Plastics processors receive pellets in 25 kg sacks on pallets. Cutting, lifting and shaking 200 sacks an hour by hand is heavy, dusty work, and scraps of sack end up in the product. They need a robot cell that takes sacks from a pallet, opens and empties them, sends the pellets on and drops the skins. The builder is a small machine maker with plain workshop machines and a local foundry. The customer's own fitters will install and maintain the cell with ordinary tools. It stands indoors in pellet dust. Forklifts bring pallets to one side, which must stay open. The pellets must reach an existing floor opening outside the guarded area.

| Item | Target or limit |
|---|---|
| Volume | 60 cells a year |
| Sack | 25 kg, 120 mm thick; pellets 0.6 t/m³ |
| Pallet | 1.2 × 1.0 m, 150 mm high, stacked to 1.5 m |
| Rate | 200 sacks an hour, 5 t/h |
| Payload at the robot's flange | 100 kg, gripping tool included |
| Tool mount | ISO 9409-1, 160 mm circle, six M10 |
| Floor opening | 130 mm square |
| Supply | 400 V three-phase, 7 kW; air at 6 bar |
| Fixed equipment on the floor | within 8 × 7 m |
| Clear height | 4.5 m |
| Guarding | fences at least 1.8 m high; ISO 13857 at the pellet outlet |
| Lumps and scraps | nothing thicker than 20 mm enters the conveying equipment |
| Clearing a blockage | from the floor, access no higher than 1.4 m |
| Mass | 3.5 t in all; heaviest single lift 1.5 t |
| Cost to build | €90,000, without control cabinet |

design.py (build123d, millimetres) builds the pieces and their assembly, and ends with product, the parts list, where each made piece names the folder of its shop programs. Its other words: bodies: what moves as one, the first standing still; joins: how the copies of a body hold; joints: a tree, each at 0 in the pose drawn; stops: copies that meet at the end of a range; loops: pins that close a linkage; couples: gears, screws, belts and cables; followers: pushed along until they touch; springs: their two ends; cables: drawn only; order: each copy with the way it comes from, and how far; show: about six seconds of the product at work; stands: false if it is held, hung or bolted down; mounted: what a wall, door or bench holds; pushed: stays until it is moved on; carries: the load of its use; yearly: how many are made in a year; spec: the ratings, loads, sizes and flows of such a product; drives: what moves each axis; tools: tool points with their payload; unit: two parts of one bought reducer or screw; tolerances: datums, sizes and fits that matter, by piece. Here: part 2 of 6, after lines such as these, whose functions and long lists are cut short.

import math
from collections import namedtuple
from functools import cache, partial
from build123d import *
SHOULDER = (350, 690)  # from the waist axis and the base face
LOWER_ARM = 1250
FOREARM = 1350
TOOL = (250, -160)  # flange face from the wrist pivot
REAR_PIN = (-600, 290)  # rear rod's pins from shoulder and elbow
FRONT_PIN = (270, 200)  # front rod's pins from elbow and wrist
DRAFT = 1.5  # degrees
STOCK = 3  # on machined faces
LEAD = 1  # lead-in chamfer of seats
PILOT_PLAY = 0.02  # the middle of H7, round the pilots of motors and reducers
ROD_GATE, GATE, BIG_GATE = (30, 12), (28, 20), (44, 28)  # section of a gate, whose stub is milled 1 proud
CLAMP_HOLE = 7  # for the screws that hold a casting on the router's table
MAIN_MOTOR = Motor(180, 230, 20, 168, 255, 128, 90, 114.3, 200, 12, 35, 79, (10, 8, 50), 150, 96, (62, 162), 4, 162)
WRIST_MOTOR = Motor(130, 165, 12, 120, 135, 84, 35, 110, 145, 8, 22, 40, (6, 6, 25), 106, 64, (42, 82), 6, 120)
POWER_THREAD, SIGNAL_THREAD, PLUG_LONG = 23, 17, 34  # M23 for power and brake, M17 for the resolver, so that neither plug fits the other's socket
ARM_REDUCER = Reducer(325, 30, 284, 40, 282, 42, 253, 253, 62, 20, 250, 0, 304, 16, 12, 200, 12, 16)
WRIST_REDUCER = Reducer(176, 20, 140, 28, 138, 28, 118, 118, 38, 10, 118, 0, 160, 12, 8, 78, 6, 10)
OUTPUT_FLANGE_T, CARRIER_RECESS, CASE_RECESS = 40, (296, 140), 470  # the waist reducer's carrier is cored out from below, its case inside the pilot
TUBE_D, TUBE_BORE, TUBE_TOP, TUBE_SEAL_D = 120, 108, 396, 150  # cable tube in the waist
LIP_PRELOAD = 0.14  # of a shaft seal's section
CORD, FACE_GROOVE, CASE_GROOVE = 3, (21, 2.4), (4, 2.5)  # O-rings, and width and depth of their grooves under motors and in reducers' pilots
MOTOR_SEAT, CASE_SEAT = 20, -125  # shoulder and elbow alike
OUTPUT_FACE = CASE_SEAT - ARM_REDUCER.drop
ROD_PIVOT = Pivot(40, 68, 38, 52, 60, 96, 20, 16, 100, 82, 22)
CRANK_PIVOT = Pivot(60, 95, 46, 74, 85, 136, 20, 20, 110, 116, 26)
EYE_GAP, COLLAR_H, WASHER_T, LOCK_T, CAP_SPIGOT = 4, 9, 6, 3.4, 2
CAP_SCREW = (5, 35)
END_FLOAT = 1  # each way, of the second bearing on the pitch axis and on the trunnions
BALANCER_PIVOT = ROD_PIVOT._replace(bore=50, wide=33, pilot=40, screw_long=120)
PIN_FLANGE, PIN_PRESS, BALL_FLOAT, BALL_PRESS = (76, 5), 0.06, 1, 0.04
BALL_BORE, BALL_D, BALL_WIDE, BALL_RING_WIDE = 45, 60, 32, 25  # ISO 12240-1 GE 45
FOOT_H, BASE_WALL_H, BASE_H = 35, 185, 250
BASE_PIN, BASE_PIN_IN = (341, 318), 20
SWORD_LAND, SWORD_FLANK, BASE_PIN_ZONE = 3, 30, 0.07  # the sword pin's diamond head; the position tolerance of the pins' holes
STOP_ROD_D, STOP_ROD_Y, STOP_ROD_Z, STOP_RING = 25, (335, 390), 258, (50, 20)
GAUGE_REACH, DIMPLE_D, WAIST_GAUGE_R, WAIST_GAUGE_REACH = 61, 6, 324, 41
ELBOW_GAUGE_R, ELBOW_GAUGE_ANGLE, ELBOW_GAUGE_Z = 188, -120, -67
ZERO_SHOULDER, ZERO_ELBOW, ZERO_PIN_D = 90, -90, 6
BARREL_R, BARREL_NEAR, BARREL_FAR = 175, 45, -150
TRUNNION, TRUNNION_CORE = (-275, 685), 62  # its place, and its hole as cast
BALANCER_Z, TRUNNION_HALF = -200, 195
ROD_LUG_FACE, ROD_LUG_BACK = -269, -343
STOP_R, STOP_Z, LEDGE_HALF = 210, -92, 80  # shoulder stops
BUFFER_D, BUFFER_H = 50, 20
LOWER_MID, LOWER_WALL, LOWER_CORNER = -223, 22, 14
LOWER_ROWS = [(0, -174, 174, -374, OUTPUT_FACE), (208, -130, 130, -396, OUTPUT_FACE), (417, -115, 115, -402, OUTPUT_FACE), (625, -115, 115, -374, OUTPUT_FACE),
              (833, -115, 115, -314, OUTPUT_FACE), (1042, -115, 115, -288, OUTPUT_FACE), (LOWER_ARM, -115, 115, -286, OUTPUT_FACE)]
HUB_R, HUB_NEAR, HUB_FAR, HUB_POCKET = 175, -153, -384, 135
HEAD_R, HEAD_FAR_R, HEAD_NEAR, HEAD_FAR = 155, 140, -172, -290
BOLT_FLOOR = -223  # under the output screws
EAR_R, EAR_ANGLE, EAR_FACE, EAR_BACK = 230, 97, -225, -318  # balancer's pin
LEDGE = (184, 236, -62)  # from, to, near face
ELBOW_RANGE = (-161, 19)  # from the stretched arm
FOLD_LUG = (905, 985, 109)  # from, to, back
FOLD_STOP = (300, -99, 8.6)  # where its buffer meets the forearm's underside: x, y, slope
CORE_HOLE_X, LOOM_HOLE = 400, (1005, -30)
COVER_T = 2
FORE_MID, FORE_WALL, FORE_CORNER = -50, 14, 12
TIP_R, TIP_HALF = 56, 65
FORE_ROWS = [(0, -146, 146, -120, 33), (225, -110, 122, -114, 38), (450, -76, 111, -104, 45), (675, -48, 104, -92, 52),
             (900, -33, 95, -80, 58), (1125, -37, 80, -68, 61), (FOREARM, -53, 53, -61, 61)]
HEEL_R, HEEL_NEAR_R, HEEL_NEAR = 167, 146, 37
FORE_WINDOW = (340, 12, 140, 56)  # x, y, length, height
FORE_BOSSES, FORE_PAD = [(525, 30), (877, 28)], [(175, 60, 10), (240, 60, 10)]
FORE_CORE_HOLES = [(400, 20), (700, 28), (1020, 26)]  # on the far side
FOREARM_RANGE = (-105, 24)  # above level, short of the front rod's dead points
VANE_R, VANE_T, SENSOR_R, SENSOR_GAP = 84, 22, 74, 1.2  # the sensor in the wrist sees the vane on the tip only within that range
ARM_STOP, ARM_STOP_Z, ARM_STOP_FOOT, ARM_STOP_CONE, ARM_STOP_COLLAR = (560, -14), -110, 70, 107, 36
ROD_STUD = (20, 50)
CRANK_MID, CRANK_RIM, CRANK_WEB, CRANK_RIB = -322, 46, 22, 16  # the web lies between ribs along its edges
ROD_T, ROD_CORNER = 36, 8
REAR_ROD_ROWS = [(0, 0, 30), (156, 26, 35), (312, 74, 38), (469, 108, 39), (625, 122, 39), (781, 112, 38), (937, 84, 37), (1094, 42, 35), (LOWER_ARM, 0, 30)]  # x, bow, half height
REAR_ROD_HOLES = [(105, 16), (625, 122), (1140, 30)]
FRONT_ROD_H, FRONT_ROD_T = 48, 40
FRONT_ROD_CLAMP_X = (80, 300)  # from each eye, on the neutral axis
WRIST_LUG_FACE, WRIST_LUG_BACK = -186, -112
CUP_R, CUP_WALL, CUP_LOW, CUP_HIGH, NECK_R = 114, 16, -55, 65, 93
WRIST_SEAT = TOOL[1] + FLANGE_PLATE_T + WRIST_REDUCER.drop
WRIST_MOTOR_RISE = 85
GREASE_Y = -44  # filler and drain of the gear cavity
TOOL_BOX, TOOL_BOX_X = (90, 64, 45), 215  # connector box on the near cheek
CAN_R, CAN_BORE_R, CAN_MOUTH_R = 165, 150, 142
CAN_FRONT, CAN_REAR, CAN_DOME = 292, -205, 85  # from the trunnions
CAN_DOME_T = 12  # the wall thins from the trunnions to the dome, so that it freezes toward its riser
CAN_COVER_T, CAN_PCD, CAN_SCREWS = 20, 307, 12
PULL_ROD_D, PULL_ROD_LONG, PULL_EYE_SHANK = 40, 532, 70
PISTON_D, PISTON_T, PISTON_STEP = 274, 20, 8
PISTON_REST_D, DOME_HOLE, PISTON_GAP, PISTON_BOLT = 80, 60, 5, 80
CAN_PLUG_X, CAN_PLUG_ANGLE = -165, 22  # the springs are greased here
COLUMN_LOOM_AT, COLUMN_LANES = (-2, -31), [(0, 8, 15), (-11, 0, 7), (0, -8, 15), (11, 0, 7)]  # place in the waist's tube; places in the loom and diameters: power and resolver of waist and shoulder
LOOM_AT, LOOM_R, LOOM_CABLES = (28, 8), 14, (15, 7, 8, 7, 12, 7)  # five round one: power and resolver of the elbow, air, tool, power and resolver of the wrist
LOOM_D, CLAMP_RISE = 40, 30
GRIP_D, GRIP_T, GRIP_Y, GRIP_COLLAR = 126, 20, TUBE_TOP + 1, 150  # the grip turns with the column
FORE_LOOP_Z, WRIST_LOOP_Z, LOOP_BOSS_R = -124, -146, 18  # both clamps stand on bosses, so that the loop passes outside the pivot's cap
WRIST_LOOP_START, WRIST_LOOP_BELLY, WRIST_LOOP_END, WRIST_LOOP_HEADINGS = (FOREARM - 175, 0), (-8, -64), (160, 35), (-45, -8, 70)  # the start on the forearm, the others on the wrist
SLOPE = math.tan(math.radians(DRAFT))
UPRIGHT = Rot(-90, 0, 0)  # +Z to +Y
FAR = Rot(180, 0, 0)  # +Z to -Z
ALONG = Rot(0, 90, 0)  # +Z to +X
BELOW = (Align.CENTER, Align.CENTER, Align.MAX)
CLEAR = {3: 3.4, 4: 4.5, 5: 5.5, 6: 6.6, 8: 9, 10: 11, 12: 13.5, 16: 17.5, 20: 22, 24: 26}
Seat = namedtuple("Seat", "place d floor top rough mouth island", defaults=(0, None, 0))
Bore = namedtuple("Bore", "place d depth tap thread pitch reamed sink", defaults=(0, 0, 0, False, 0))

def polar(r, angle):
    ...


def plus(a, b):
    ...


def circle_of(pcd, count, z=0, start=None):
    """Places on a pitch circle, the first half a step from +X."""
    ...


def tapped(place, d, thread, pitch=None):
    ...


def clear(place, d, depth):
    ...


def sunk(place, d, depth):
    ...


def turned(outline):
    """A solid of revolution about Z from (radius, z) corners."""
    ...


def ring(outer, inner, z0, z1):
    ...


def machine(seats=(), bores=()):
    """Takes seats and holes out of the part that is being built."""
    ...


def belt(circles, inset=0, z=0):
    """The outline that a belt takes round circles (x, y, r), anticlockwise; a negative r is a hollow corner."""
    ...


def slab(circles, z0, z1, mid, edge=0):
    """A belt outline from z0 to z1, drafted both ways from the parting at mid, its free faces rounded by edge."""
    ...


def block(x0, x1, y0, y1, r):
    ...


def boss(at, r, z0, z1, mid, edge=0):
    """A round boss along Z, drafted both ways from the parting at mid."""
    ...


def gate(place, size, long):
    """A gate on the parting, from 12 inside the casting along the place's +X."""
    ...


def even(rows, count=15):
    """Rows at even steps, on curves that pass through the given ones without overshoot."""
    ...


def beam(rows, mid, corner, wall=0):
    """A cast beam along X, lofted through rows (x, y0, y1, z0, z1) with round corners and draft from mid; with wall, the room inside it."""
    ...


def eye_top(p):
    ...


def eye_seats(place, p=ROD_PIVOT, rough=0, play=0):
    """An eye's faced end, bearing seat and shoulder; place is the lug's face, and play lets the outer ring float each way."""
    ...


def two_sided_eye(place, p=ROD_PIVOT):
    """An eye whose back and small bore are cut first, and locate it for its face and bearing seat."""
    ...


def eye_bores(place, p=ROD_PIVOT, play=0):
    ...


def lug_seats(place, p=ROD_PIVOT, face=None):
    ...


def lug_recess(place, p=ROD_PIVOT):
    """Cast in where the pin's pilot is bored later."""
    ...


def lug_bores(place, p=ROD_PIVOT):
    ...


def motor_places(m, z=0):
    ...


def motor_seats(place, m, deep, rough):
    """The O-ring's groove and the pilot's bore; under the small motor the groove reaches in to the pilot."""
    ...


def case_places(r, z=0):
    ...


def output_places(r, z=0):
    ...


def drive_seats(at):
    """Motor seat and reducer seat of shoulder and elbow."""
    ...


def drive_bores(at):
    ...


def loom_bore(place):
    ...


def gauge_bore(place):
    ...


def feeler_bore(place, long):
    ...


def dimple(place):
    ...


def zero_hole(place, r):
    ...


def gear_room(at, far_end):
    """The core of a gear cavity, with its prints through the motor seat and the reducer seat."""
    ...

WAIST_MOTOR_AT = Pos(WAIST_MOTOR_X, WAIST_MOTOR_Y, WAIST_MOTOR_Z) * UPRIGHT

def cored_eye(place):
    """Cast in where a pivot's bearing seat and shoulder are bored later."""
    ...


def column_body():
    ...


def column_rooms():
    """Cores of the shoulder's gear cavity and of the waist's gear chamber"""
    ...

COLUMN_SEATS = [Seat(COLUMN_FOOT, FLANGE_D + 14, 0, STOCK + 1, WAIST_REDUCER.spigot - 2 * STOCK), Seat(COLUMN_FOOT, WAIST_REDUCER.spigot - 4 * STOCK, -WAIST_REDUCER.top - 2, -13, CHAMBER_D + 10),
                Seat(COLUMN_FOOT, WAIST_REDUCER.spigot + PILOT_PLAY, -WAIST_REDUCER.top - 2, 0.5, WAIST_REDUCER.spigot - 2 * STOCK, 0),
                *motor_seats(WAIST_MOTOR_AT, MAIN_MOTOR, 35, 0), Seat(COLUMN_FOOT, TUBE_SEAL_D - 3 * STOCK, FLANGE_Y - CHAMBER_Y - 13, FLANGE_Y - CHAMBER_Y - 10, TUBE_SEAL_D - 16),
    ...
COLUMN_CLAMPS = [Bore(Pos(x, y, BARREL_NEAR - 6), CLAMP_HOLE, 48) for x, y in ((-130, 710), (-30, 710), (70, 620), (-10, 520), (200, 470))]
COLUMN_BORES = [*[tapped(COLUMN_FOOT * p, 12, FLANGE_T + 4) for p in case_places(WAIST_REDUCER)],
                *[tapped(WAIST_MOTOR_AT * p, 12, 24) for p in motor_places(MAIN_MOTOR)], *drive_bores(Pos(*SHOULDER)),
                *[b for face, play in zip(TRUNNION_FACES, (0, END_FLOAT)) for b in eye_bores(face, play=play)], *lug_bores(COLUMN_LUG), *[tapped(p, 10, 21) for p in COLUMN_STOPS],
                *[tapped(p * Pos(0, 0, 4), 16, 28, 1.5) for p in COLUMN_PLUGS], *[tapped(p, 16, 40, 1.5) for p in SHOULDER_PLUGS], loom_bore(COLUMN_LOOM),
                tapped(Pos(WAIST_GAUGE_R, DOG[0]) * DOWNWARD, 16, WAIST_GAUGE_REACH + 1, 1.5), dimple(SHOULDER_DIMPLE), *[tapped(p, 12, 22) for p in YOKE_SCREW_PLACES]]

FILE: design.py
MOTOR_PAD = (MAIN_MOTOR.flange + 26, MAIN_MOTOR.flange + 4)  # milled flat


@cache
def make_column():
    with BuildPart() as column:
        add(column_body())
        add(column_rooms(), mode=Mode.SUBTRACT)
        with BuildSketch(Plane(WAIST_MOTOR_AT)):
            RectangleRounded(*MOTOR_PAD, 10)
        extrude(amount=STOCK + 5, mode=Mode.SUBTRACT)
        machine(COLUMN_SEATS, COLUMN_CLAMPS + COLUMN_BORES)
    return column.part


# ================================================================ lower arm (origin on the shoulder axis)
EAR = polar(EAR_R, EAR_ANGLE)
EAR_LUG = Pos(*EAR, EAR_FACE)
CRANK_LUG = Pos(LOWER_ARM, 0, HEAD_FAR) * FAR
LOWER_ENDS = [Pos(0, 0, OUTPUT_FACE), Pos(LOWER_ARM, 0, OUTPUT_FACE)]
HUB_COVER_AT = Pos(0, 0, HUB_FAR) * FAR
LOWER_GATE = Pos(-HUB_R - 3, 0, LOWER_MID) * Rot(0, 0, 180)
LOWER_LOOM = Pos(1064, -88, OUTPUT_FACE) * Rot(0, 0, -60)
HUB_COVER_PCD, HEAD_COVER_PCD = 310, 260
FOLD_SEAT = Pos(LOWER_ARM, 0, STOP_Z) * Rot(0, 0, ELBOW_RANGE[0]) * Pos(*FOLD_STOP[:2]) * Rot(0, 0, FOLD_STOP[2]) * Pos(0, -BUFFER_H - 1)
FOLD_BUFFER = FOLD_SEAT * Rot(DRAFT - 90, 0, 0)
SHOULDER_GAUGE_AT = Pos(BARREL_R + GAUGE_REACH, 0, STOP_Z) * ALONG
ELBOW_DIMPLE = plus((LOWER_ARM, 0), polar(ELBOW_GAUGE_R, ZERO_ELBOW + ELBOW_GAUGE_ANGLE))


@cache
def lower_arm_body():
    pilot, floor = ARM_REDUCER.out / 2 - STOCK, OUTPUT_FACE + STOCK
    with BuildPart() as arm:
        add(beam(LOWER_ROWS, LOWER_MID, LOWER_CORNER))
        add(boss((0, 0), HUB_R + 2, HUB_FAR - STOCK, HUB_NEAR + STOCK, LOWER_MID, 2))
        add(Pos(LOWER_ARM, 0) * turned([(0, HEAD_FAR - STOCK), (HEAD_FAR_R, HEAD_FAR - STOCK), (HEAD_R, LOWER_MID), (HEAD_R - 2, HEAD_NEAR + STOCK), (0, HEAD_NEAR + STOCK)]))
        add(slab([(*EAR, 42), (-95, 90, 40), (90, 60, 40)], EAR_FACE - 40, LOWER_MID, LOWER_MID, 4))
        add(boss(EAR, ROD_PIVOT.eye / 2 + 1, EAR_BACK, LOWER_MID, LOWER_MID, 3))
        add(slab(block(*LEDGE[:2], -LEDGE_HALF - 2, LEDGE_HALF + 2, 10), OUTPUT_FACE - 12, LEDGE[2], LOWER_MID, 5))
        add(boss((SHOULDER_GAUGE_AT.position.X - 24 + SLOPE * (STOP_Z - OUTPUT_FACE + 12), 0), 24, OUTPUT_FACE - 12, LEDGE[2] - 8, LOWER_MID, 3))
        face = [(*tuple((FOLD_SEAT * Pos(x, SLOPE * (STOP_Z - OUTPUT_FACE + 12) - 10)).position)[:2], 10) for x in (28, -28)]
        add(slab([*face, *block(*FOLD_LUG[:2], FOLD_LUG[2] - 40, FOLD_LUG[2], 10)[1:]], OUTPUT_FACE - 12, LEDGE[2], LOWER_MID, 5))
        add(boss(ELBOW_DIMPLE, 15, OUTPUT_FACE - 12, ELBOW_GAUGE_Z - GAUGE_REACH - 1, LOWER_MID, 2))
        # cast recesses of the two pilots
        skirt = ARM_REDUCER.flange / 2 - 1.5
        add(turned([(0, floor), (pilot - 0.5, floor), (pilot, HEAD_NEAR + STOCK), (skirt - 0.5, HEAD_NEAR + STOCK), (skirt, HUB_NEAR + 4), (0, HUB_NEAR + 4)]), mode=Mode.SUBTRACT)
        add(Pos(LOWER_ARM, 0) * turned([(0, LOWER_MID + 4), (50, LOWER_MID + 4), (62, floor), (pilot - 0.5, floor), (pilot, HEAD_NEAR + 4), (0, HEAD_NEAR + 4)]), mode=Mode.SUBTRACT)
        add(Pos(LOWER_ARM, 0) * turned([(58, HEAD_FAR - 6), (122, HEAD_FAR - 6), (120, BOLT_FLOOR - STOCK), (74, BOLT_FLOOR - STOCK), (60, BOLT_FLOOR - 26)]), mode=Mode.SUBTRACT)
        add(lug_recess(CRANK_LUG, CRANK_PIVOT), mode=Mode.SUBTRACT)
    return arm.part


@cache
def lower_arm_rooms():
    """One core for the hollow beam, the fold lug and the shoulder hub's pocket, with two prints through the near wall, and one for the ear"""
    rows = [(124, -136, 136, -384, OUTPUT_FACE), (270, -122, 122, -398, OUTPUT_FACE), *LOWER_ROWS[2:6], (1102, *LOWER_ROWS[6][1:])]
    with BuildPart() as room:
        add(beam(rows, LOWER_MID - 20, 16, LOWER_WALL))
        add(boss((0, 0), HUB_POCKET + 6, HUB_FAR - 50, BOLT_FLOOR - STOCK, HUB_FAR - 50, 6))
        add(slab(block(96, 140, -85, 85, 10), -366, BOLT_FLOOR - STOCK, -366))
        add(boss((CORE_HOLE_X, 0), 20, LOWER_MID, OUTPUT_FACE + 40, LOWER_MID))
        add(boss(LOOM_HOLE, 38, LOWER_MID, OUTPUT_FACE + 50, LOWER_MID))
        add(boss((FOLD_LUG[0] + 37, FOLD_LUG[2] - 42), 20, LOWER_MID - 10, LEDGE[2] - 26, LOWER_MID - 10, 8))
    return [room.part, EAR_LUG * boss((0, 0), BALANCER_PIVOT.bore / 2 - STOCK, STOCK - BALANCER_PIVOT.pilot, 50, LOWER_MID - EAR_FACE, 3)]


LOWER_ARM_SEATS = [Seat(Pos(0, 0, HUB_NEAR), 2 * HUB_R + 6, 0, STOCK, ARM_REDUCER.flange - 4), Seat(Pos(0, 0, HEAD_NEAR), ARM_REDUCER.flange + 3, 0, HUB_NEAR - HEAD_NEAR + 0.5, ARM_REDUCER.out - 8),
                   Seat(Pos(LOWER_ARM, 0, HEAD_NEAR), 2 * HEAD_R + 4, 0, STOCK, ARM_REDUCER.out - 8),
                   *[Seat(end, ARM_REDUCER.out - 4 * STOCK, 0, STOCK, rough) for end, rough in zip(LOWER_ENDS, (0, 110))],
                   *[Seat(end, ARM_REDUCER.out + PILOT_PLAY, 0, HEAD_NEAR - OUTPUT_FACE + 0.5, ARM_REDUCER.out - 4 * STOCK, HEAD_NEAR - OUTPUT_FACE) for end in LOWER_ENDS],
                   Seat(EAR_LUG, 100, 0, LOWER_MID - EAR_FACE), lug_seats(EAR_LUG, BALANCER_PIVOT)[1], Seat(HUB_COVER_AT, 2 * HUB_R + 6, 0, 14, 2 * HUB_POCKET), *lug_seats(CRANK_LUG, CRANK_PIVOT, 2 * HEAD_FAR_R + 8),
                   *[Seat(Pos(x, 0, BOLT_FLOOR) * FAR, ARM_REDUCER.out_pcd + 32, 0, STOCK, island=ARM_REDUCER.out_pcd - 32) for x in (0, LOWER_ARM)]]
LOWER_ARM_CLAMPS = [(290, -70), (290, 70), (860, -70), (860, 40)]
LOWER_ARM_BORES = [*[clear(end * p, 16, OUTPUT_FACE - BOLT_FLOOR) for end in LOWER_ENDS for p in output_places(ARM_REDUCER)], *lug_bores(EAR_LUG, BALANCER_PIVOT), *lug_bores(CRANK_LUG, CRANK_PIVOT),
                   *[tapped(HUB_COVER_AT * p, 6, 14) for p in circle_of(HUB_COVER_PCD, 6)], *[tapped(CRANK_LUG * p, 6, 14) for p in circle_of(HEAD_COVER_PCD, 4)], loom_bore(LOWER_LOOM),
                   tapped(FOLD_BUFFER, 10, 21), gauge_bore(SHOULDER_GAUGE_AT), feeler_bore(SHOULDER_GAUGE_AT, LEDGE[1] - LEDGE[0]), dimple(Pos(*ELBOW_DIMPLE, ELBOW_GAUGE_Z - GAUGE_REACH - 1))]
LOWER_ARM_CLAMP_BORES = [b for x, y in LOWER_ARM_CLAMPS for b in (Bore(Pos(x, y, OUTPUT_FACE), CLAMP_HOLE, 30), Bore(Pos(x, y, -402 if x < 500 else -312) * FAR, CLAMP_HOLE, 36))]


@cache
def make_lower_arm():
    with BuildPart() as arm:
        add(lower_arm_body())
        add(lower_arm_rooms(), mode=Mode.SUBTRACT)
        add(gate(LOWER_GATE, BIG_GATE, 0))
        machine(LOWER_ARM_SEATS, LOWER_ARM_CLAMP_BORES + LOWER_ARM_BORES)
    return arm.part


# ================================================================ forearm (origin on the elbow axis)
ELBOW_PLUGS = [Pos(0, 0, -62) * Rot(0, 0, angle) * Pos(HEEL_R - 0.3, 0) * ALONG for angle in (150, -90)]  # with the forearm level: the filler at the oil's level, and the drain
ELBOW_GAUGE_AT = Pos(*polar(ELBOW_GAUGE_R, ELBOW_GAUGE_ANGLE), ELBOW_GAUGE_Z)
FORE_GATE = Pos(-HEEL_R - 1, 0, FORE_MID) * Rot(0, 0, 180)
TIP_LUGS = [Pos(FOREARM, 0, TIP_HALF), Pos(FOREARM, 0, -TIP_HALF) * FAR]
ARM_STOP_AT = Pos(*ARM_STOP, ARM_STOP_Z) * FAR


def far_face(x, y, angle, step=25):
    """A place on the forearm's far face, its X turned by angle from the arm's."""
    before, at, after = (row[3] for row in even(FORE_ROWS, FOREARM // step + 1)[x // step - 1:x // step + 2])
    return Pos(x, y, at) * Rot(0, math.degrees(math.atan2(before - after, 2 * step)), 0) * Rot(0, 0, angle) * FAR


FORE_LOOMS = [far_face(525, 70, -15), Pos(*WRIST_LOOP_START, FORE_LOOP_Z) * Rot(0, 0, WRIST_LOOP_HEADINGS[0]) * FAR]


@cache
def forearm_body():
    with BuildPart() as arm:
        with BuildSketch(Plane.XZ) as half:
            Polygon((0, CASE_SEAT - STOCK), (HEEL_R - 2, CASE_SEAT - STOCK), (HEEL_R, FORE_MID), (HEEL_NEAR_R, HEEL_NEAR), (0, HEEL_NEAR), align=None)
            fillet(half.vertices().group_by(Axis.Y)[-1].sort_by(Axis.X)[-1], 6)
        revolve(axis=Axis.Z)
        add(beam(FORE_ROWS, FORE_MID, FORE_CORNER))
        add(boss((FOREARM, 0), TIP_R + 2, -TIP_HALF - STOCK, TIP_HALF + STOCK, FORE_MID, 2))
        add(slab(FORE_PAD, HEEL_NEAR - 9, HEEL_NEAR + 6, FORE_MID, 2))
        vane = [(*polar(VANE_R - 7, 2 - angle), 7) for angle in range(FOREARM_RANGE[1], FOREARM_RANGE[0], -21)]
        add(Pos(FOREARM, 0) * slab([(0, 0, 8), *vane], -TIP_HALF - STOCK, VANE_T - TIP_HALF, FORE_MID))
        add(boss(ARM_STOP, ARM_STOP_FOOT / 2 + 3, ARM_STOP_Z - STOCK, FORE_MID, FORE_MID, 2))
        add(boss(WRIST_LOOP_START, LOOP_BOSS_R, FORE_LOOP_Z, FORE_MID, FORE_MID, 3))
        add(Rot(0, 0, ELBOW_GAUGE_ANGLE) * slab([(ELBOW_GAUGE_R, 0, 16), (HEEL_R - 30, 22, 16), (HEEL_R - 30, -22, 16)], CASE_SEAT + 2, FORE_MID, FORE_MID, 2))
        for (x, y), z in zip(FORE_BOSSES, (54, 64)):
            add(slab([(x, y - 8, 15), (x, y + 8, 15)], z - 14, z, FORE_MID, 2))
        add(boss((0, 0), MAIN_MOTOR.corner / 2 + 10, MOTOR_SEAT + STOCK, HEEL_NEAR + 6, HEEL_NEAR + 6, 4), mode=Mode.SUBTRACT)
    return arm.part


@cache
def forearm_rooms():
    """Cores of the gear cavity and of the hollow beam with its windows"""
    x, y, long, high = FORE_WINDOW
    rows = [(112, -127, 134, -117, 35), *FORE_ROWS[2:6], (FOREARM, -51, 51, -58, 58)]
    with BuildPart() as room:
        add(beam(rows, 0, 10, FORE_WALL))
        add(turned([(0, -130), (170, -130), (170, -88), (154, -72), (154, 40), (0, 40)]), mode=Mode.SUBTRACT)
        add(boss((FOREARM, 0), TIP_R - FORE_WALL, -48, 48, 0, 6))
        add(boss((FOREARM, 0), 30, -60, 60, 0), mode=Mode.SUBTRACT)
        add(slab(block(x - long / 2, x + long / 2, y - high / 2, y + high / 2, 12), 0, 80, FORE_MID))
        for at in FORE_CORE_HOLES:
            add(boss(at, 34, -140, -20, -20))
    return [gear_room(Pos(), CASE_SEAT - 50), room.part]


FOREARM_SEATS = [Seat(Pos(0, 0, CASE_SEAT) * FAR, 2 * HEEL_R + 4, 0, STOCK, 278), *drive_seats(Pos()),
                 *[s for lug, r in zip(TIP_LUGS, (TIP_R, VANE_R)) for s in lug_seats(lug, face=2 * r + 8)], Seat(ELBOW_GAUGE_AT, 38, 0, FORE_MID - ELBOW_GAUGE_Z + 1),
                 Seat(ARM_STOP_AT, ARM_STOP_FOOT + 8, 0, STOCK + 1)]
FOREARM_BORES = [*drive_bores(Pos()), *[b for lug in TIP_LUGS for b in lug_bores(lug)], *[tapped(p, 16, 32, 1.5) for p in ELBOW_PLUGS], *[tapped(p, 8, FORE_WALL + 5) for p in FORE_LOOMS],
                 gauge_bore(ELBOW_GAUGE_AT), feeler_bore(ELBOW_GAUGE_AT, ELBOW_GAUGE_Z - CASE_SEAT - 2), tapped(ARM_STOP_AT, ROD_STUD[0], 35)]
FOREARM_CLAMPS = [b for (x, y), z, far in zip(FORE_BOSSES, (54, 64), (-102, -83)) for b in (tapped(Pos(x, y, z), 8, 26), Bore(Pos(x, y, far) * FAR, CLAMP_HOLE, 20))]


@cache
def make_forearm():
    with BuildPart() as arm:
        add(forearm_body())
        add(forearm_rooms(), mode=Mode.SUBTRACT)
        add(gate(FORE_GATE, BIG_GATE, 0))
        machine(FOREARM_SEATS, FOREARM_CLAMPS + FOREARM_BORES)
    return arm.part


STOP_POST_FOOT_H = 24
STOP_POST_BORES = [tapped(FAR, ROD_STUD[0], 28), Bore(Pos(ARM_STOP_FOOT / 2, 0, STOP_POST_FOOT_H / 2) * ALONG, 8, 10)]  # the last takes a hook spanner


def stop_post_outline():
    """z = 0 on the forearm."""
    foot, neck, top = ARM_STOP_FOOT / 2, STOP_ROD_D / 2, ARM_STOP_CONE + 2 * STOP_RING[1]
    return [(0, 0), (foot - LEAD, 0), (foot, LEAD), (foot, STOP_POST_FOOT_H), (ARM_STOP_COLLAR / 2, ARM_STOP_CONE), (neck, ARM_STOP_CONE), (neck, top), (neck - 2, top + 2), (0, top + 2)]


@cache
def make_stop_post():
    with BuildPart() as post:
        add(turned(stop_post_outline()))
        machine(bores=STOP_POST_BORES)
    return post.part


# ================================================================ bell crank (origin on the elbow axis)
CRANK_EYE = Pos(0, 0, HEAD_FAR) * FAR
CRANK_LUGS = [Pos(*REAR_PIN, ROD_LUG_FACE), Pos(*FRONT_PIN, ROD_LUG_FACE)]
CRANK_GATE = Pos(*REAR_PIN, CRANK_MID) * Rot(0, 0, 180) * Pos(ROD_PIVOT.eye / 2 + 2, 0)
CRANK_BOW = (-60, 1187, 1000)  # centre and radius of the hollow top edge


@cache
def crank_body():
    bx, by, br = CRANK_BOW
    with BuildPart() as crank:
        outline = [(*REAR_PIN, 36), (-10, 12, 62), (*FRONT_PIN, 36), (bx, by, -br)]
        add(slab(outline, CRANK_MID - CRANK_RIM / 2, CRANK_MID + CRANK_RIM / 2, CRANK_MID, 5))
        window = [(-118, 138, 8), (-40, 88, 10), (14, 148, 8)]
        for way in (-1, 1):
            z = CRANK_MID + way * 40
            pocket = Solid.make_loft([belt(outline, CRANK_RIB + 6, CRANK_MID + way * CRANK_WEB / 2), belt(outline, CRANK_RIB, CRANK_MID + way * (CRANK_RIM / 2 + 1))], ruled=True)
            add(pocket.fillet(4, pocket.faces().sort_by(Axis.Z, reverse=way < 0)[0].edges()), mode=Mode.SUBTRACT)
            add(Solid.make_loft([belt(window, 0, CRANK_MID), belt(window, -40 * SLOPE, z)], ruled=True), mode=Mode.SUBTRACT)
        add(boss((0, 0), CRANK_PIVOT.eye / 2 + 1, HEAD_FAR - eye_top(CRANK_PIVOT) - STOCK, HEAD_FAR - EYE_GAP, CRANK_MID, 2))
        for pin in (REAR_PIN, FRONT_PIN):
            add(boss(pin, ROD_PIVOT.eye / 2 + 1, ROD_LUG_BACK - 4, ROD_LUG_FACE + STOCK, CRANK_MID, 2))
        add([lug_recess(lug) for lug in CRANK_LUGS], mode=Mode.SUBTRACT)
    return crank.part


CRANK_SEATS = [*eye_seats(CRANK_EYE, CRANK_PIVOT), *[s for lug in CRANK_LUGS for s in lug_seats(lug)]]
CRANK_BORES = [*eye_bores(CRANK_EYE, CRANK_PIVOT), *[b for lug in CRANK_LUGS for b in lug_bores(lug)]]
CRANK_CLAMPS = [Bore(Pos(x, y, CRANK_MID + CRANK_RIM / 2), CLAMP_HOLE, CRANK_RIM + 1) for x, y in ((-440, 225), (-150, 80), (80, 90), (180, 160))]


@cache
def make_bell_crank():
    with BuildPart() as crank:
        add(crank_body())
        add(gate(CRANK_GATE, GATE, 0))
        machine(CRANK_SEATS, CRANK_CLAMPS + CRANK_BORES)
    return crank.part


# ================================================================ levelling rods (origin on the first pin)
EYE_LOW, EYE_HIGH = ROD_LUG_FACE + EYE_GAP, ROD_LUG_FACE + eye_top(ROD_PIVOT) + STOCK
REAR_ROD_MID = (EYE_LOW + EYE_HIGH - STOCK) / 2
REAR_ROD_EYES = [Pos(x, 0, ROD_LUG_FACE) for x in (0, LOWER_ARM)]
FRONT_ROD_EYES = [Pos(0, 0, ROD_LUG_FACE), Pos(FOREARM, 0, WRIST_LUG_FACE) * FAR]
FRONT_ROD_MID = -228
REAR_ROD_GATE, FRONT_ROD_GATE = (Pos(-ROD_PIVOT.eye / 2 - 1.5, 0, mid) * Rot(0, 0, 180) for mid in (REAR_ROD_MID, FRONT_ROD_MID))


@cache
def rear_rod_body():
    with BuildPart() as rod:
        add(beam([(x, bow - half, bow + half, REAR_ROD_MID - ROD_T / 2, REAR_ROD_MID + ROD_T / 2) for x, bow, half in REAR_ROD_ROWS], REAR_ROD_MID, ROD_CORNER))
        for x in (0, LOWER_ARM):
            add(boss((x, 0), ROD_PIVOT.eye / 2 + 0.5, EYE_LOW - STOCK, EYE_HIGH, REAR_ROD_MID, 2))
    return rod.part


REAR_ROD_SEATS = [s for eye in REAR_ROD_EYES for s in two_sided_eye(eye)]
REAR_ROD_CLAMPS = [Bore(Pos(x, bow, REAR_ROD_MID + ROD_T / 2), CLAMP_HOLE, ROD_T + 2) for x, bow, _ in REAR_ROD_ROWS[1::2]]
REAR_ROD_BORES = [*[b for eye in REAR_ROD_EYES for b in eye_bores(eye)], *[Bore(Pos(*at, REAR_ROD_MID + ROD_T / 2), 20, ROD_T + 1) for at in REAR_ROD_HOLES]]


@cache
def make_rear_rod():
    with BuildPart() as rod:
        add(rear_rod_body())
        add(gate(REAR_ROD_GATE, ROD_GATE, 0))
        machine(REAR_ROD_SEATS, REAR_ROD_CLAMPS + REAR_ROD_BORES)
    return rod.part


@cache
def front_rod_body():
    low, high = WRIST_LUG_FACE - eye_top(ROD_PIVOT) - STOCK, WRIST_LUG_FACE - EYE_GAP + STOCK
    with BuildPart() as rod:
        rows = [(x * FOREARM, -half, half, FRONT_ROD_MID + z - FRONT_ROD_T / 2, FRONT_ROD_MID + z + FRONT_ROD_T / 2)
                for x, half, z in ((0, 32, -13), (0.25, FRONT_ROD_H / 2, -6.5), (0.5, FRONT_ROD_H / 2, 0), (0.75, FRONT_ROD_H / 2, 6.5), (1, 32, 13))]
        add(beam(rows, FRONT_ROD_MID, 5))
        add(boss((0, 0), ROD_PIVOT.eye / 2 + 0.5, EYE_LOW, EYE_HIGH, FRONT_ROD_MID, 2))
        add(boss((FOREARM, 0), ROD_PIVOT.eye / 2 + 0.5, low, high, FRONT_ROD_MID, 2))
    return rod.part

FRONT_ROD_SEATS = [*eye_seats(FRONT_ROD_EYES[0]), *two_sided_eye(FRONT_ROD_EYES[1])]
FRONT_ROD_CLAMPS = [Bore(Pos(x, 0, FRONT_ROD_MID + z + FRONT_ROD_T / 2), CLAMP_HOLE, FRONT_ROD_T + 8) for end in FRONT_ROD_CLAMP_X for x, z in ((end, -7), (FOREARM - end, 12))]
FRONT_ROD_BORES = [b for eye in FRONT_ROD_EYES for b in eye_bores(eye)]


@cache
def make_front_rod():
    with BuildPart() as rod:
        add(front_rod_body())
        add(gate(FRONT_ROD_GATE, ROD_GATE, 0))
        machine(FRONT_ROD_SEATS, FRONT_ROD_CLAMPS + FRONT_ROD_BORES)
    return rod.part


# ================================================================ wrist housing (origin on the wrist pivot)
WRIST_EYES = [Pos(0, 0, TIP_HALF), Pos(0, 0, -TIP_HALF) * FAR]
WRIST_LUG = Pos(*FRONT_PIN, WRIST_LUG_FACE) * FAR
WRIST_REDUCER_AT = Pos(TOOL[0], WRIST_SEAT) * UPRIGHT
WRIST_MOTOR_AT = WRIST_REDUCER_AT * Pos(0, 0, WRIST_MOTOR_RISE)
TOOL_BOX_AT = Pos(TOOL_BOX_X, 0, CUP_R + 4)
TOOL_BOX_SCREWS = [Pos(way * (TOOL_BOX[0] / 2 + 8), 0) for way in (-1, 1)]
WRIST_PLUGS = [Pos(TOOL[0], GREASE_Y) * Rot(0, angle, 0) * Pos(r, 0) * ALONG for angle, r in ((75, CUP_R), (180, CUP_R + 6))]
CHEEK_IN, CHEEK_OUT = TIP_HALF + EYE_GAP, TIP_HALF + eye_top(ROD_PIVOT)
SENSOR_AT = Pos(SENSOR_R, 0, 4 - CUP_R) * FAR
WRIST_LOOM = Pos(*WRIST_LOOP_END, WRIST_LOOP_Z) * Rot(0, 0, WRIST_LOOP_HEADINGS[2]) * FAR


@cache
def wrist_body():
    with BuildPart() as wrist:
        add(Pos(TOOL[0], 0) * UPRIGHT * turned([(0, WRIST_SEAT - STOCK), (NECK_R, WRIST_SEAT - STOCK), (NECK_R + 2, CUP_LOW - 12), (CUP_R, CUP_LOW), (CUP_R, CUP_HIGH), (0, CUP_HIGH + 3)]))
        add(slab([(0, 0, TIP_R), (TOOL[0] - 24, CUP_LOW + 22, 18), (TOOL[0] - 24, CUP_HIGH - 22, 18)], -CUP_R + 4, CUP_R - 4, 0, 4))
        add(boss((0, 0), TIP_R + 4, -CHEEK_OUT - STOCK, CHEEK_OUT + STOCK, 0, 2))
        add(slab([(120, 10, 22), (245, 10, 22), (*FRONT_PIN, 40)], -CUP_R - 14, -CUP_R + 16, -CUP_R + 16, 4))
        add(boss(FRONT_PIN, ROD_PIVOT.eye / 2 + 1, WRIST_LUG_FACE - STOCK, WRIST_LUG_BACK, WRIST_LUG_BACK + 10, 0))
        add(boss(WRIST_LOOP_END, LOOP_BOSS_R, WRIST_LOOP_Z, -CUP_R, 0, 3))
        add(slab(block(TOOL_BOX_X - 66, TOOL_BOX_X + 66, -36, 36, 10), CUP_R - 18, CUP_R + 4, 0))
        add([lug_recess(WRIST_LUG), boss(FRONT_PIN, 30, WRIST_LUG_BACK - 8, -80, -80, 5), *[cored_eye(eye) for eye in WRIST_EYES]], mode=Mode.SUBTRACT)
    return wrist.part


@cache
def wrist_rooms():
    """One core: the fork's gap, the motor's well and the gear cavity."""
    floor, r = WRIST_SEAT + WRIST_MOTOR_RISE, WRIST_REDUCER.spigot / 2 - STOCK
    with BuildPart() as room:
        add(Pos(TOOL[0], 0) * UPRIGHT * turned([(0, WRIST_SEAT - 40), (r, WRIST_SEAT - 40), (r - 4, floor - 26), (48, floor - 24), (48, floor + STOCK), (CUP_R - CUP_WALL - 8, floor + STOCK),
                                                 (CUP_R - CUP_WALL - 6, CUP_HIGH + 10), (0, CUP_HIGH + 10)]))
        with BuildSketch(Plane.XY.offset(-CHEEK_IN)):
            Polygon((-90, -90), (TOOL[0] - CUP_R - 6, -90), (TOOL[0] - CUP_R - 6, floor + STOCK + 6), (TOOL[0] - 30, floor + STOCK + 6), (TOOL[0] - 30, 100), (-90, 100), align=None)
        extrude(amount=2 * CHEEK_IN)
    return [room.part]


WRIST_SEATS = [Seat(WRIST_REDUCER_AT * FAR, 2 * NECK_R + 6, 0, STOCK + 1, 130), Seat(WRIST_REDUCER_AT * FAR, WRIST_REDUCER.spigot + PILOT_PLAY, -WRIST_REDUCER.top - 2, 1, 126, 0),
               Seat(WRIST_MOTOR_AT, WRIST_MOTOR.corner + 7, 0, STOCK + 1, 96), *motor_seats(WRIST_MOTOR_AT, WRIST_MOTOR, 28, 96),
               *[s for eye, play in zip(WRIST_EYES, (0, END_FLOAT)) for s in eye_seats(eye, rough=TRUNNION_CORE, play=play)], *lug_seats(WRIST_LUG)]
WRIST_CLAMPS = [Bore(Pos(x, y, 17 - CUP_R), CLAMP_HOLE, 32) for x, y in ((180, 88), (268, 88), (215, 135), (275, 130))]
WRIST_BORES = [*[tapped(WRIST_REDUCER_AT * FAR * p, 8, 18) for p in case_places(WRIST_REDUCER)], *[tapped(WRIST_MOTOR_AT * p, 8, 16) for p in motor_places(WRIST_MOTOR)],
               *[b for eye, play in zip(WRIST_EYES, (0, END_FLOAT)) for b in eye_bores(eye, play=play)], *lug_bores(WRIST_LUG), tapped(SENSOR_AT, 12, CUP_R - CHEEK_IN - 1, 1),
               zero_hole(Pos(TOOL[0], WRIST_SEAT + 10) * UPRIGHT, NECK_R + 1), *[tapped(TOOL_BOX_AT * p, 6, 14) for p in TOOL_BOX_SCREWS], *[tapped(p, 10, 13, 1)._replace(depth=60) for p in WRIST_PLUGS],
               loom_bore(WRIST_LOOM)]


@cache
def make_wrist_housing():
    with BuildPart() as wrist:
        add(wrist_body())
        add(wrist_rooms(), mode=Mode.SUBTRACT)
        machine(WRIST_SEATS, WRIST_CLAMPS + WRIST_BORES)
    return wrist.part


# ================================================================ balancer (origin between the trunnions, X along the rod)
CAN_LUGS = [Pos(0, 0, TRUNNION_HALF), Pos(0, 0, -TRUNNION_HALF) * FAR]
CAN_FACE = Pos(CAN_FRONT, 0) * ALONG
CAN_PLUG = Pos(CAN_PLUG_X, 0) * Rot(CAN_PLUG_ANGLE, 0, 0) * Pos(0, CAN_R) * UPRIGHT
PISTON_REST_X = round(math.dist(TRUNNION, SHOULDER)) - EAR_R - PULL_EYE_SHANK - PULL_ROD_LONG - PISTON_T - PISTON_GAP


def can_half(wall=0, dome=0):
    """Half the can's section; with the thicknesses of wall and dome, that of the room inside it."""
    r, front = CAN_R - wall, CAN_FRONT + STOCK - 2 * wall
    with BuildSketch() as half:
        with BuildLine():
            EllipticalCenterArc((CAN_REAR, 0), CAN_DOME - dome, CAN_R - dome, start_angle=90, arc_size=90)
            Polyline((CAN_REAR - CAN_DOME + dome, 0), (front, 0), (front, r), *[(0, r)] * (dome < wall), (CAN_REAR, CAN_R - dome))
        make_face()
    return half.sketch


@cache
def can_body():
    with BuildPart() as can:
        revolve(can_half(), axis=Axis.X)
        add(boss((0, 0), 50, -TRUNNION_HALF - STOCK, TRUNNION_HALF + STOCK, 0, 2))
    return can.part


@cache
def can_rooms():
    with BuildPart() as room:
        revolve(can_half(CAN_R - CAN_BORE_R, CAN_DOME_T), axis=Axis.X)
        add(CAN_FACE * ring(2 * CAN_MOUTH_R, 0, -40, 120))
        add(ALONG * ring(PISTON_REST_D, 0, CAN_REAR - CAN_DOME, PISTON_REST_X), mode=Mode.SUBTRACT)
        add(ALONG * ring(DOME_HOLE, 0, CAN_REAR - CAN_DOME - 50, CAN_REAR))
    return [room.part]


CAN_SEATS = [Seat(CAN_FACE, 2 * CAN_R + 10, 0, STOCK + 1, 2 * CAN_MOUTH_R), *[s for lug in CAN_LUGS for s in lug_seats(lug, face=100)]]
CAN_CLAMPS = [Bore(Pos(CAN_REAR - CAN_DOME, y) * Rot(0, -90, 0), CLAMP_HOLE, 28) for y in (-55, 55)]
CAN_BORES = [*[tapped(CAN_FACE * p, 8, 19) for p in circle_of(CAN_PCD, CAN_SCREWS)], *[b for lug in CAN_LUGS for b in lug_bores(lug)], tapped(CAN_PLUG, 16, CAN_R - CAN_BORE_R + 5, 1.5)]


@cache
def make_balancer_can():
    with BuildPart() as can:
        add(can_body())
        add(can_rooms(), mode=Mode.SUBTRACT)
        machine(CAN_SEATS, CAN_CLAMPS + CAN_BORES)
    return can.part


# ================================================================ pivot sets
def pin_outline(p):
    r, c, top = p.bore / 2 - 0.025, p.collar / 2, COLLAR_H + p.wide - 0.5
    bore = CLEAR[p.screw] / 2
    return [(bore, -p.pilot + 1), (r - LEAD, -p.pilot + 1), (r, -p.pilot + 1 + LEAD), (r, 0), (c, 0), (c, COLLAR_H), (p.bore / 2, COLLAR_H), (p.bore / 2, top - LEAD), (p.bore / 2 - LEAD, top), (bore, top)]


@cache
def make_pivot_pin(p=ROD_PIVOT):
    return turned(pin_outline(p))


def washer_outline(p):
    r, bore = p.collar / 2, CLEAR[p.screw] / 2
    return [(bore, 0), (r, 0), (r, WASHER_T - LEAD), (r - LEAD, WASHER_T), (bore, WASHER_T)]


@cache
def make_pivot_washer(p=ROD_PIVOT):
    return turned(washer_outline(p))


def cap_outline(p):
    """z = 0 on the eye; the spigot holds the bearing's outer ring."""
    r, spigot, room = p.eye / 2, p.outer / 2 - 0.03, p.shoulder / 2
    return [(0, p.cap_high - 3), (room, p.cap_high - 3), (room, -CAP_SPIGOT), (spigot - 0.5, -CAP_SPIGOT), (spigot, 0.5 - CAP_SPIGOT), (spigot, 0), (r, 0), (r, p.cap_high - 1), (r - 1, p.cap_high), (0, p.cap_high)]


def cap_bores(p):
    return [sunk(at, CAP_SCREW[0], p.cap_high) for at in circle_of(p.cap_pcd, 4, p.cap_high)]


@cache
def make_pivot_cap(p=ROD_PIVOT):
    with BuildPart() as cap:
        add(turned(cap_outline(p)))
        machine(bores=cap_bores(p))
    return cap.part


def raceway(p, play):
    """The line between a bearing's rings; the rollers are drawn with the outer ring."""
    rib, track = (p.collar + p.shoulder) / 4 + play, p.bore / 2 + 3 + play
    return [(rib, 0), (rib, 4 + play), (track, 4 + play), (track, p.wide - 4 - play), (rib, p.wide - 4 - play), (rib, p.wide)]


@cache
def make_inner_ring(p=ROD_PIVOT):
    return turned([(p.bore / 2, 0), *raceway(p, -0.02), (p.bore / 2, p.wide)])


@cache
def make_outer_ring(p=ROD_PIVOT):
    return turned([(p.outer / 2, p.wide), *raceway(p, 0.02)[::-1], (p.outer / 2, 0)])


BALL_Z = BALANCER_Z - EAR_FACE


def balancer_pin_outline():
    p, (flange, thick) = BALANCER_PIVOT, PIN_FLANGE
    bore, shank, seat, collar, top = CLEAR[p.screw] / 2, (p.bore + PIN_PRESS) / 2, BALL_BORE / 2 - 0.015, BALL_Z - BALL_WIDE / 2 - BALL_FLOAT, COLLAR_H + p.wide
    return [(bore, 1 - p.pilot), (shank - LEAD, 1 - p.pilot), (shank, 1 + LEAD - p.pilot), (shank, 0), (flange / 2, 0), (flange / 2, thick), (p.collar / 2, collar),
            (seat, collar), (seat, top - LEAD), (seat - LEAD, top), (bore, top)]


@cache
def make_balancer_pin():
    return turned(balancer_pin_outline())


@cache
def make_ball_inner():
    with BuildPart() as ball:
        Sphere(BALL_D / 2)
        add(ring(BALL_D + 2, BALL_BORE, -BALL_WIDE / 2, BALL_WIDE / 2), mode=Mode.INTERSECT)
    return ball.part


@cache
def make_ball_outer():
    with BuildPart() as shell:
        Cylinder(BALANCER_PIVOT.outer / 2, BALL_RING_WIDE)
        Sphere(BALL_D / 2 + 0.02, mode=Mode.SUBTRACT)
    return shell.part


# ================================================================ standard fasteners
SOCKETS = {3: (5.5, 2.5), 4: (7, 3), 5: (8.5, 4), 6: (10, 5), 8: (13, 6), 10: (16, 8), 12: (18, 10), 16: (24, 14), 20: (30, 17)}  # ISO 4762: head, key
HEXAGONS = {8: (13, 5.3, 6.8), 10: (16, 6.4, 8.4), 12: (18, 7.5, 10.8), 16: (24, 10, 14.8), 20: (30, 12.5, 18), 24: (36, 15, 21.5)}  # ISO 4017 and 4032: flats, head, nut


@cache
def make_cap_screw(d, long):
    head, key = SOCKETS[d]
    with BuildPart() as screw:
        add(turned([(0, -long), (d / 2, -long), (d / 2, 0), (head / 2, 0), (head / 2, 0.9 * d), (head / 2 - 0.1 * d, d), (0, d)]))
        with BuildSketch(Plane.XY.offset(d)):
            RegularPolygon(key / 2, 6, major_radius=False)
        extrude(amount=-0.55 * d, mode=Mode.SUBTRACT)
    return screw.part


@cache
def make_sunk_screw(d, long):  # ISO 10642
    with BuildPart() as screw:
        add(turned([(0, -long), (d / 2, -long), (d / 2, -0.62 * d), (1.12 * d, 0), (0, 0)]))
        with BuildSketch():
            RegularPolygon(round(0.6 * d) / 2, 6, major_radius=False)
        extrude(amount=-0.4 * d, mode=Mode.SUBTRACT)
    return screw.part


@cache
def make_set_screw(d, long):  # ISO 4026
    with BuildPart() as screw:
        add(turned([(0, -long), (d * 0.35, -long), (d / 2, d * 0.15 - long), (d / 2, 0), (0, 0)]))
        with BuildSketch():
            RegularPolygon(d / 4, 6, major_radius=False)
        extrude(amount=-0.35 * d, mode=Mode.SUBTRACT)
    return screw.part


@cache
def make_hex_bolt(d, long):
    flats, head, _ = HEXAGONS[d]
    with BuildPart() as bolt:
        with BuildSketch():
            RegularPolygon(flats / 2, 6, major_radius=False)
        extrude(amount=head)
        Cylinder(d / 2, long, align=BELOW)
    return bolt.part


@cache
def make_button_screw(long=12):  # ISO 7380 M6
    with BuildPart() as screw:
        add(turned([(0, -long), (3, -long), (3, 0), (5.25, 0), (5.25, 0.5), (4.7, 1.4), (2.4, 3.3), (0, 3.3)]))
        with BuildSketch(Plane.XY.offset(3.3)):
            RegularPolygon(2, 6, major_radius=False)
        extrude(amount=-2, mode=Mode.SUBTRACT)
    return screw.part


@cache
def make_nut(d, flats=None, high=None):
    flats, high = flats or HEXAGONS[d][0], high or HEXAGONS[d][2]
    with BuildPart() as nut:
        with BuildSketch():
            RegularPolygon(flats / 2, 6, major_radius=False)
            Circle(d / 2, mode=Mode.SUBTRACT)
        extrude(amount=high)
    return nut.part


@cache
def make_washer(outer, inner, thick):
    return ring(outer, inner, 0, thick)


@cache
def make_dowel(d, long):
    c = d / 10
    return turned([(0, 0), (d / 2 - c, 0), (d / 2, c), (d / 2, long - c), (d / 2 - c, long), (0, long)])


@cache
def make_spring_pin(d, long):  # ISO 8752
    with BuildPart() as pin:
        add(turned([(0.3 * d, -long), (0.4 * d, -long), (d / 2, 0.2 * d - long), (d / 2, -0.2 * d), (0.4 * d, 0), (0.3 * d, 0)]))
        Box(d, 0.12 * d, long, align=(Align.MIN, Align.CENTER, Align.MAX), mode=Mode.SUBTRACT)
    return pin.part


@cache
def make_base_pin(sword=False):
    """z = 0 on the pedestal; the sword pin bears only along Y."""
    r, head = 10, 9.98
    with BuildPart() as pin:
        add(turned([(0, -BASE_PIN_IN), (r - 2, -BASE_PIN_IN), (r, 2 - BASE_PIN_IN), (r, 0), (head, 0), (head, FOOT_H - 12), (r - 3, FOOT_H), (0, FOOT_H)]))
        if sword:
            flank = math.tan(math.radians(SWORD_FLANK))
            tip = math.sqrt(head ** 2 - (SWORD_LAND / 2) ** 2) + SWORD_LAND / 2 / flank
            with BuildSketch():
                Circle(2 * r)
                Polygon((tip * flank, 0), (0, tip), (-tip * flank, 0), (0, -tip), align=None, mode=Mode.SUBTRACT)
            extrude(amount=FOOT_H, mode=Mode.SUBTRACT)
    return pin.part


@cache
def make_shoulder_screw(d, long):  # ISO 7379
    r, thread, head, high = d / 2, 1.5 * d - 2, d / 2 + 3, long + d / 2 + 2
    with BuildPart() as screw:
        add(turned([(0, -thread), (r - 1, -thread), (r - 1, 0), (r - 0.015, 0), (r - 0.015, long), (head, long), (head, high - 0.6), (head - 0.6, high), (0, high)]))
        with BuildSketch(Plane.XY.offset(high)):
            RegularPolygon(d / 4, 6, major_radius=False)
        extrude(amount=-0.4 * d, mode=Mode.SUBTRACT)
    return screw.part


@cache
def make_flanged_bush(d, long):  # ISO 3547; z = 0 under the flange
    r = d / 2
    return turned([(r + 0.01, 1 - long), (r + 0.8, 1 - long), (r + 1, 1.6 - long), (r + 1, 0), (r + 4, 0), (r + 4, 1), (r + 0.01, 1)])


@cache
def make_stud(d, long):
    return ring(d, 0, -long, 0)


@cache
def make_zero_gauge(reach=GAUGE_REACH):
    with BuildPart() as gauge:
        add(turned([(0, -reach), (2, 2 - reach), (2, -12), (8, -12), (8, 0), (10, 0), (10, 26), (8, 28), (0, 28)]))
        with BuildSketch():
            RegularPolygon(11, 6, major_radius=False)
        extrude(amount=9)
    return gauge.part


@cache
def make_buffer():
    r = BUFFER_D / 2
    return turned([(0, -18), (5, -18), (5, 0), (r, 0), (r, BUFFER_H - 4), (r - 4, BUFFER_H), (0, BUFFER_H)])


@cache
def make_grommet():
    """For a hole of 60 in a 2 mm cover, whose outer face is z = 0."""
    return turned([(LOOM_D / 2, -COVER_T - 3), (35, -COVER_T - 3), (35, -COVER_T), (30, -COVER_T), (30, 0), (35, 0), (35, 3), (LOOM_D / 2, 3)])


@cache
def make_o_ring(bore):
    return Torus((bore + CORD) / 2, CORD / 2)


@cache
def make_loom_clamp():
    """z = 0 on the link's face, the loom along X."""
    with BuildPart() as clamp:
        add(turned([(0, -12), (4, -12), (4, 0), (6, 0), (6, CLAMP_RISE - LOOM_D / 2 - 2), (0, CLAMP_RISE - LOOM_D / 2 - 2)]))
        add(Pos(0, 0, CLAMP_RISE) * ALONG * ring(LOOM_D + 9, LOOM_D + 1, -8, 8))
    return clamp.part


LOOM_LANES = [(0, 0), *[polar(LOOM_R, 72 * k) for k in range(5)]]
TUBE_LANES = [*[(*plus(COLUMN_LOOM_AT, at), d) for *at, d in COLUMN_LANES], *[(*plus(LOOM_AT, at), d) for at, d in zip(LOOM_LANES, LOOM_CABLES)]]


@cache
def make_cable_grip():
    with BuildPart() as grip:
        with BuildSketch():
            Circle(GRIP_D / 2 + 1)
            for x, y, d in TUBE_LANES:
                with Locations((x, y)):
                    Circle(d / 2, mode=Mode.SUBTRACT)
        extrude(amount=GRIP_T)
    return grip.part


# ================================================================ servo motors (z = 0 on the flange's seat, shaft down, sockets toward +Y)
def octagon(flats, across):
    with BuildSketch() as outline:
        Rectangle(flats, flats)
        Rectangle(across, across, rotation=45, mode=Mode.INTERSECT)
    return outline.sketch


def motor_stations(m):
    """Heights of the front bearing, the brake, the rear bearing and the resolver."""
    wide = round(m.shaft / 2)
    return (8, 8 + wide), (m.stack[1] + 1.3 * wide, m.long - wide - 8), (m.long - wide - 4, m.long - 4), (m.long + 4, m.long + 4 + wide)


def motor_sockets(m):
    """Mouths of the power socket and the resolver socket."""
    if m is WRIST_MOTOR:
        return [Pos(2, m.body / 2 + 18, m.long - 16) * ALONG, Pos(2, m.cap / 2 + 26, m.long + 18) * ALONG]
    return [Pos(0, m.body / 2 + 24, m.long - 62) * FAR * Pos(0, 0, 38), Pos(42, m.cap / 2 + 42, m.long + 40) * FAR * Pos(0, 0, 34)]


@cache
def make_motor_housing(m):
    front, _, rear, _ = motor_stations(m)
    with BuildPart() as housing:
        extrude(octagon(m.flange, m.corner - 6), amount=m.plate)
        extrude(octagon(m.body, m.pcd - SOCKETS[m.screw][0] - 3), amount=m.long)
        Cylinder(m.spigot / 2 - 0.01, m.pilot, align=BELOW)
        add(turned([(0, -m.pilot - 1), (m.shaft / 2 + 3, -m.pilot - 1), (m.shaft / 2 + 3, 0), (m.shaft / 2 + 12, 0), (m.shaft / 2 + 12, front[0]), (m.shaft + 5, front[0]), (m.shaft + 5, front[1]), (m.bore / 2, front[1]), (m.bore / 2, rear[0] - 4),
                    (m.shaft, rear[0] - 4), (m.shaft, rear[0]), (m.shaft + 5, rear[0]), (m.shaft + 5, rear[1]), (m.shaft, rear[1]), (m.shaft, m.long + 1), (0, m.long + 1)]), mode=Mode.SUBTRACT)
        machine(bores=[clear(p, m.screw, m.plate) for p in motor_places(m, m.plate)])
        with Locations(motor_sockets(m)[0]):
            Cylinder(POWER_THREAD / 2, 20, align=BELOW)
        at, size = ((0, m.body / 2 + 20, m.long - 62), (46, 44, 46)) if m is MAIN_MOTOR else ((-24, m.body / 2 + 15, m.long - 16), (28, 34, 28))
        with Locations(at):
            Box(*size)
    return housing.part


@cache
def make_motor_cap(m):
    with BuildPart() as cap:
        with BuildSketch(Plane.XY.offset(m.long)):
            add(octagon(m.cap, m.cap * 1.2))
        extrude(amount=m.cap_long)
        chamfer(cap.edges().group_by(Axis.Z)[-1], m.cap / 14)
        add(ring(m.cap * 0.84, 0, m.long, m.long + m.cap_long * 0.8), mode=Mode.SUBTRACT)
        at, size = ((22, m.cap / 2 + 24, m.long + 42), (72, 68, 40)) if m is MAIN_MOTOR else ((-21, m.cap / 2 + 18, m.long + 18), (22, 40, 20))
        with Locations(at):
            Box(*size)
        with Locations(motor_sockets(m)[1]):
            Cylinder(SIGNAL_THREAD / 2, 20, align=BELOW)
    return cap.part


@cache
def make_motor_stator(m):
    (a, b), r, head = m.stack, m.bore / 2, m.shaft / 2
    return turned([(m.gap / 2 + 0.5, a), (m.gap / 2 + 3, a), (m.gap / 2 + 3, a - head), (r - 8, a - head), (r - 8, a), (r, a), (r, b), (r - 8, b), (r - 8, b + head), (m.gap / 2 + 3, b + head), (m.gap / 2 + 3, b), (m.gap / 2 + 0.5, b)])


def key_slot(m, play=0):
    w, h, long = m.key
    with BuildPart() as key:
        with BuildSketch(Plane.YZ.offset(m.shaft / 2 - 0.6 * h)):
            with Locations((0, -m.shaft_long + 5 + long / 2)):
                SlotOverall(long, w + play, rotation=90)
        extrude(amount=h)
    return key.part


def centre_thread(m):
    """DIN 332 DS, in the shaft's end."""
    return tapped(Pos(0, 0, -m.shaft_long) * FAR, *((12, 28) if m is MAIN_MOTOR else (8, 19)))


@cache
def make_motor_rotor(m):
    """Shaft with its key, magnet pack, brake hub and resolver rotor."""
    front, _, rear, resolver = motor_stations(m)
    r, (a, b) = m.shaft / 2, m.stack
    with BuildPart() as rotor:
        add(turned([(0, -m.shaft_long), (r - LEAD, -m.shaft_long), (r, LEAD - m.shaft_long), (r, -m.pilot), (r + 2.5, -m.pilot), (r + 2.5, front[1] + 0.05), (r + 6, front[1] + 0.05), (r + 6, a), (m.gap / 2, a), (m.gap / 2, b),
                    (r + 6, b), (r + 6, rear[0] - 0.05), (r + 2.5, rear[0] - 0.05), (r + 2.5, resolver[0] - 2), (12, resolver[0] - 2), (12, resolver[1]), (0, resolver[1])]))
        add(key_slot(m))
        machine(bores=[centre_thread(m)])
    return rotor.part


@cache
def make_motor_bearing(m):
    return ring(2 * m.shaft + 10, m.shaft + 5.06, 0, round(m.shaft / 2))


def lip_seal(outer, shaft, z0, z1):
    """A radial shaft seal, its lip drawn into the shaft by its preload."""
    return ring(outer, shaft - LIP_PRELOAD * (outer - shaft), z0, z1)


@cache
def make_motor_seal(m):
    return lip_seal(m.shaft + 24, m.shaft + 5, 0, 7)


@cache
def make_tube_seal():
    return lip_seal(TUBE_SEAL_D + 0.3, TUBE_D, 0, 12)


@cache
def make_motor_brake(m):
    return ring(m.bore - 10, m.shaft + 12.4, *motor_stations(m)[1])


@cache
def make_motor_resolver(m):
    z0, z1 = motor_stations(m)[3]
    return turned([(12.3, z0), (m.shaft - 4, z0), (m.shaft - 4, m.long), (m.shaft + 8, m.long), (m.shaft + 8, z0 + 3), (26, z0 + 3), (26, z1), (12.3, z1)])


@cache
def make_plug(d=POWER_THREAD):
    """Round cable plug for a socket with the thread d; z = 0 at the socket's mouth."""
    r = d / 2
    return turned([(0, 0), (r, 0), (r, -10), (r + 2.5, -10), (r + 2.5, 8), (r + 1, 10), (r + 1, PLUG_LONG - 8), (r - 2.5, PLUG_LONG), (0, PLUG_LONG)])


@cache
def make_brake_release_cap():
    return turned([(0, 0), (40, 0), (40, 56), (35, 62), (0, 62)])


# ================================================================ cycloidal reducers (z = 0 on the case's seat, output down)
def reducer_stations(r):
    """Lower bearing, the two discs, upper bearing, planet gears."""
    low = -r.low + r.race / 2
    high = r.top - r.race
    mid = (low + r.race + high) / 2
    return low, (low + r.race, mid - 1), (mid + 1, high), high, (r.top + r.race * 0.45, r.top + r.race * 0.9)


def crank_radius(r):
    return (r.pins + r.hollow + 20 * bool(r.hollow)) / 4 + 2


def sun_radius(r):
    return r.hollow / 2 + 12 if r.hollow else r.pins / 22


def race_sizes(r):
    return r.pins + r.race * 0.6, r.pins - r.race * 1.4


@cache
def make_reducer_case(r):
    low, _, _, high, _ = reducer_stations(r)
    outer, _ = race_sizes(r)
    seal, (wide, deep) = r.neck / 2 + r.race * 0.35, CASE_GROOVE
    groove = [(r.spigot / 2 - dr, (r.top + way * wide) / 2) for dr, way in ((0.02, -1), (deep, -1), (deep, 1), (0.02, 1))]
    with BuildPart() as case:
        add(turned([(seal, -r.low), (r.barrel / 2, -r.low), (r.barrel / 2, -r.thick), (r.flange / 2 - 1, -r.thick), (r.flange / 2, 1 - r.thick), (r.flange / 2, 0), (r.spigot / 2 - 0.02, 0), *groove,
                    (r.spigot / 2 - 0.02, r.top - LEAD), (r.spigot / 2 - LEAD, r.top), (outer / 2, r.top), (outer / 2, high), (r.pins / 2, high), (r.pins / 2, low + r.race), (outer / 2, low + r.race), (outer / 2, low), (seal - 2, low),
                    (seal - 2, r.race * 0.4 - r.low), (seal, r.race * 0.4 - r.low)]))
        if r.hollow:
            add(ring(CASE_RECESS, r.barrel, 0, r.top), mode=Mode.SUBTRACT)
        machine(bores=[clear(p, r.screw, r.thick) for p in case_places(r)])
    return case.part


@cache
def make_reducer_ring(r):
    """The O-ring in the pilot's groove."""
    with BuildPart() as o_ring:
        with Locations((0, 0, r.top / 2)):
            Torus(r.spigot / 2 - CASE_GROOVE[1] + CORD / 2, CORD / 2)
    return o_ring.part


def pillar_places(r):
    return circle_of(2 * crank_radius(r), 3, start=60)


def crank_places(r):
    return circle_of(2 * crank_radius(r), 3, start=0)


def carrier_bores(r):
    return [tapped(Pos(0, 0, -r.drop) * FAR * p, r.out_screw, 1.7 * r.out_screw) for p in output_places(r)]
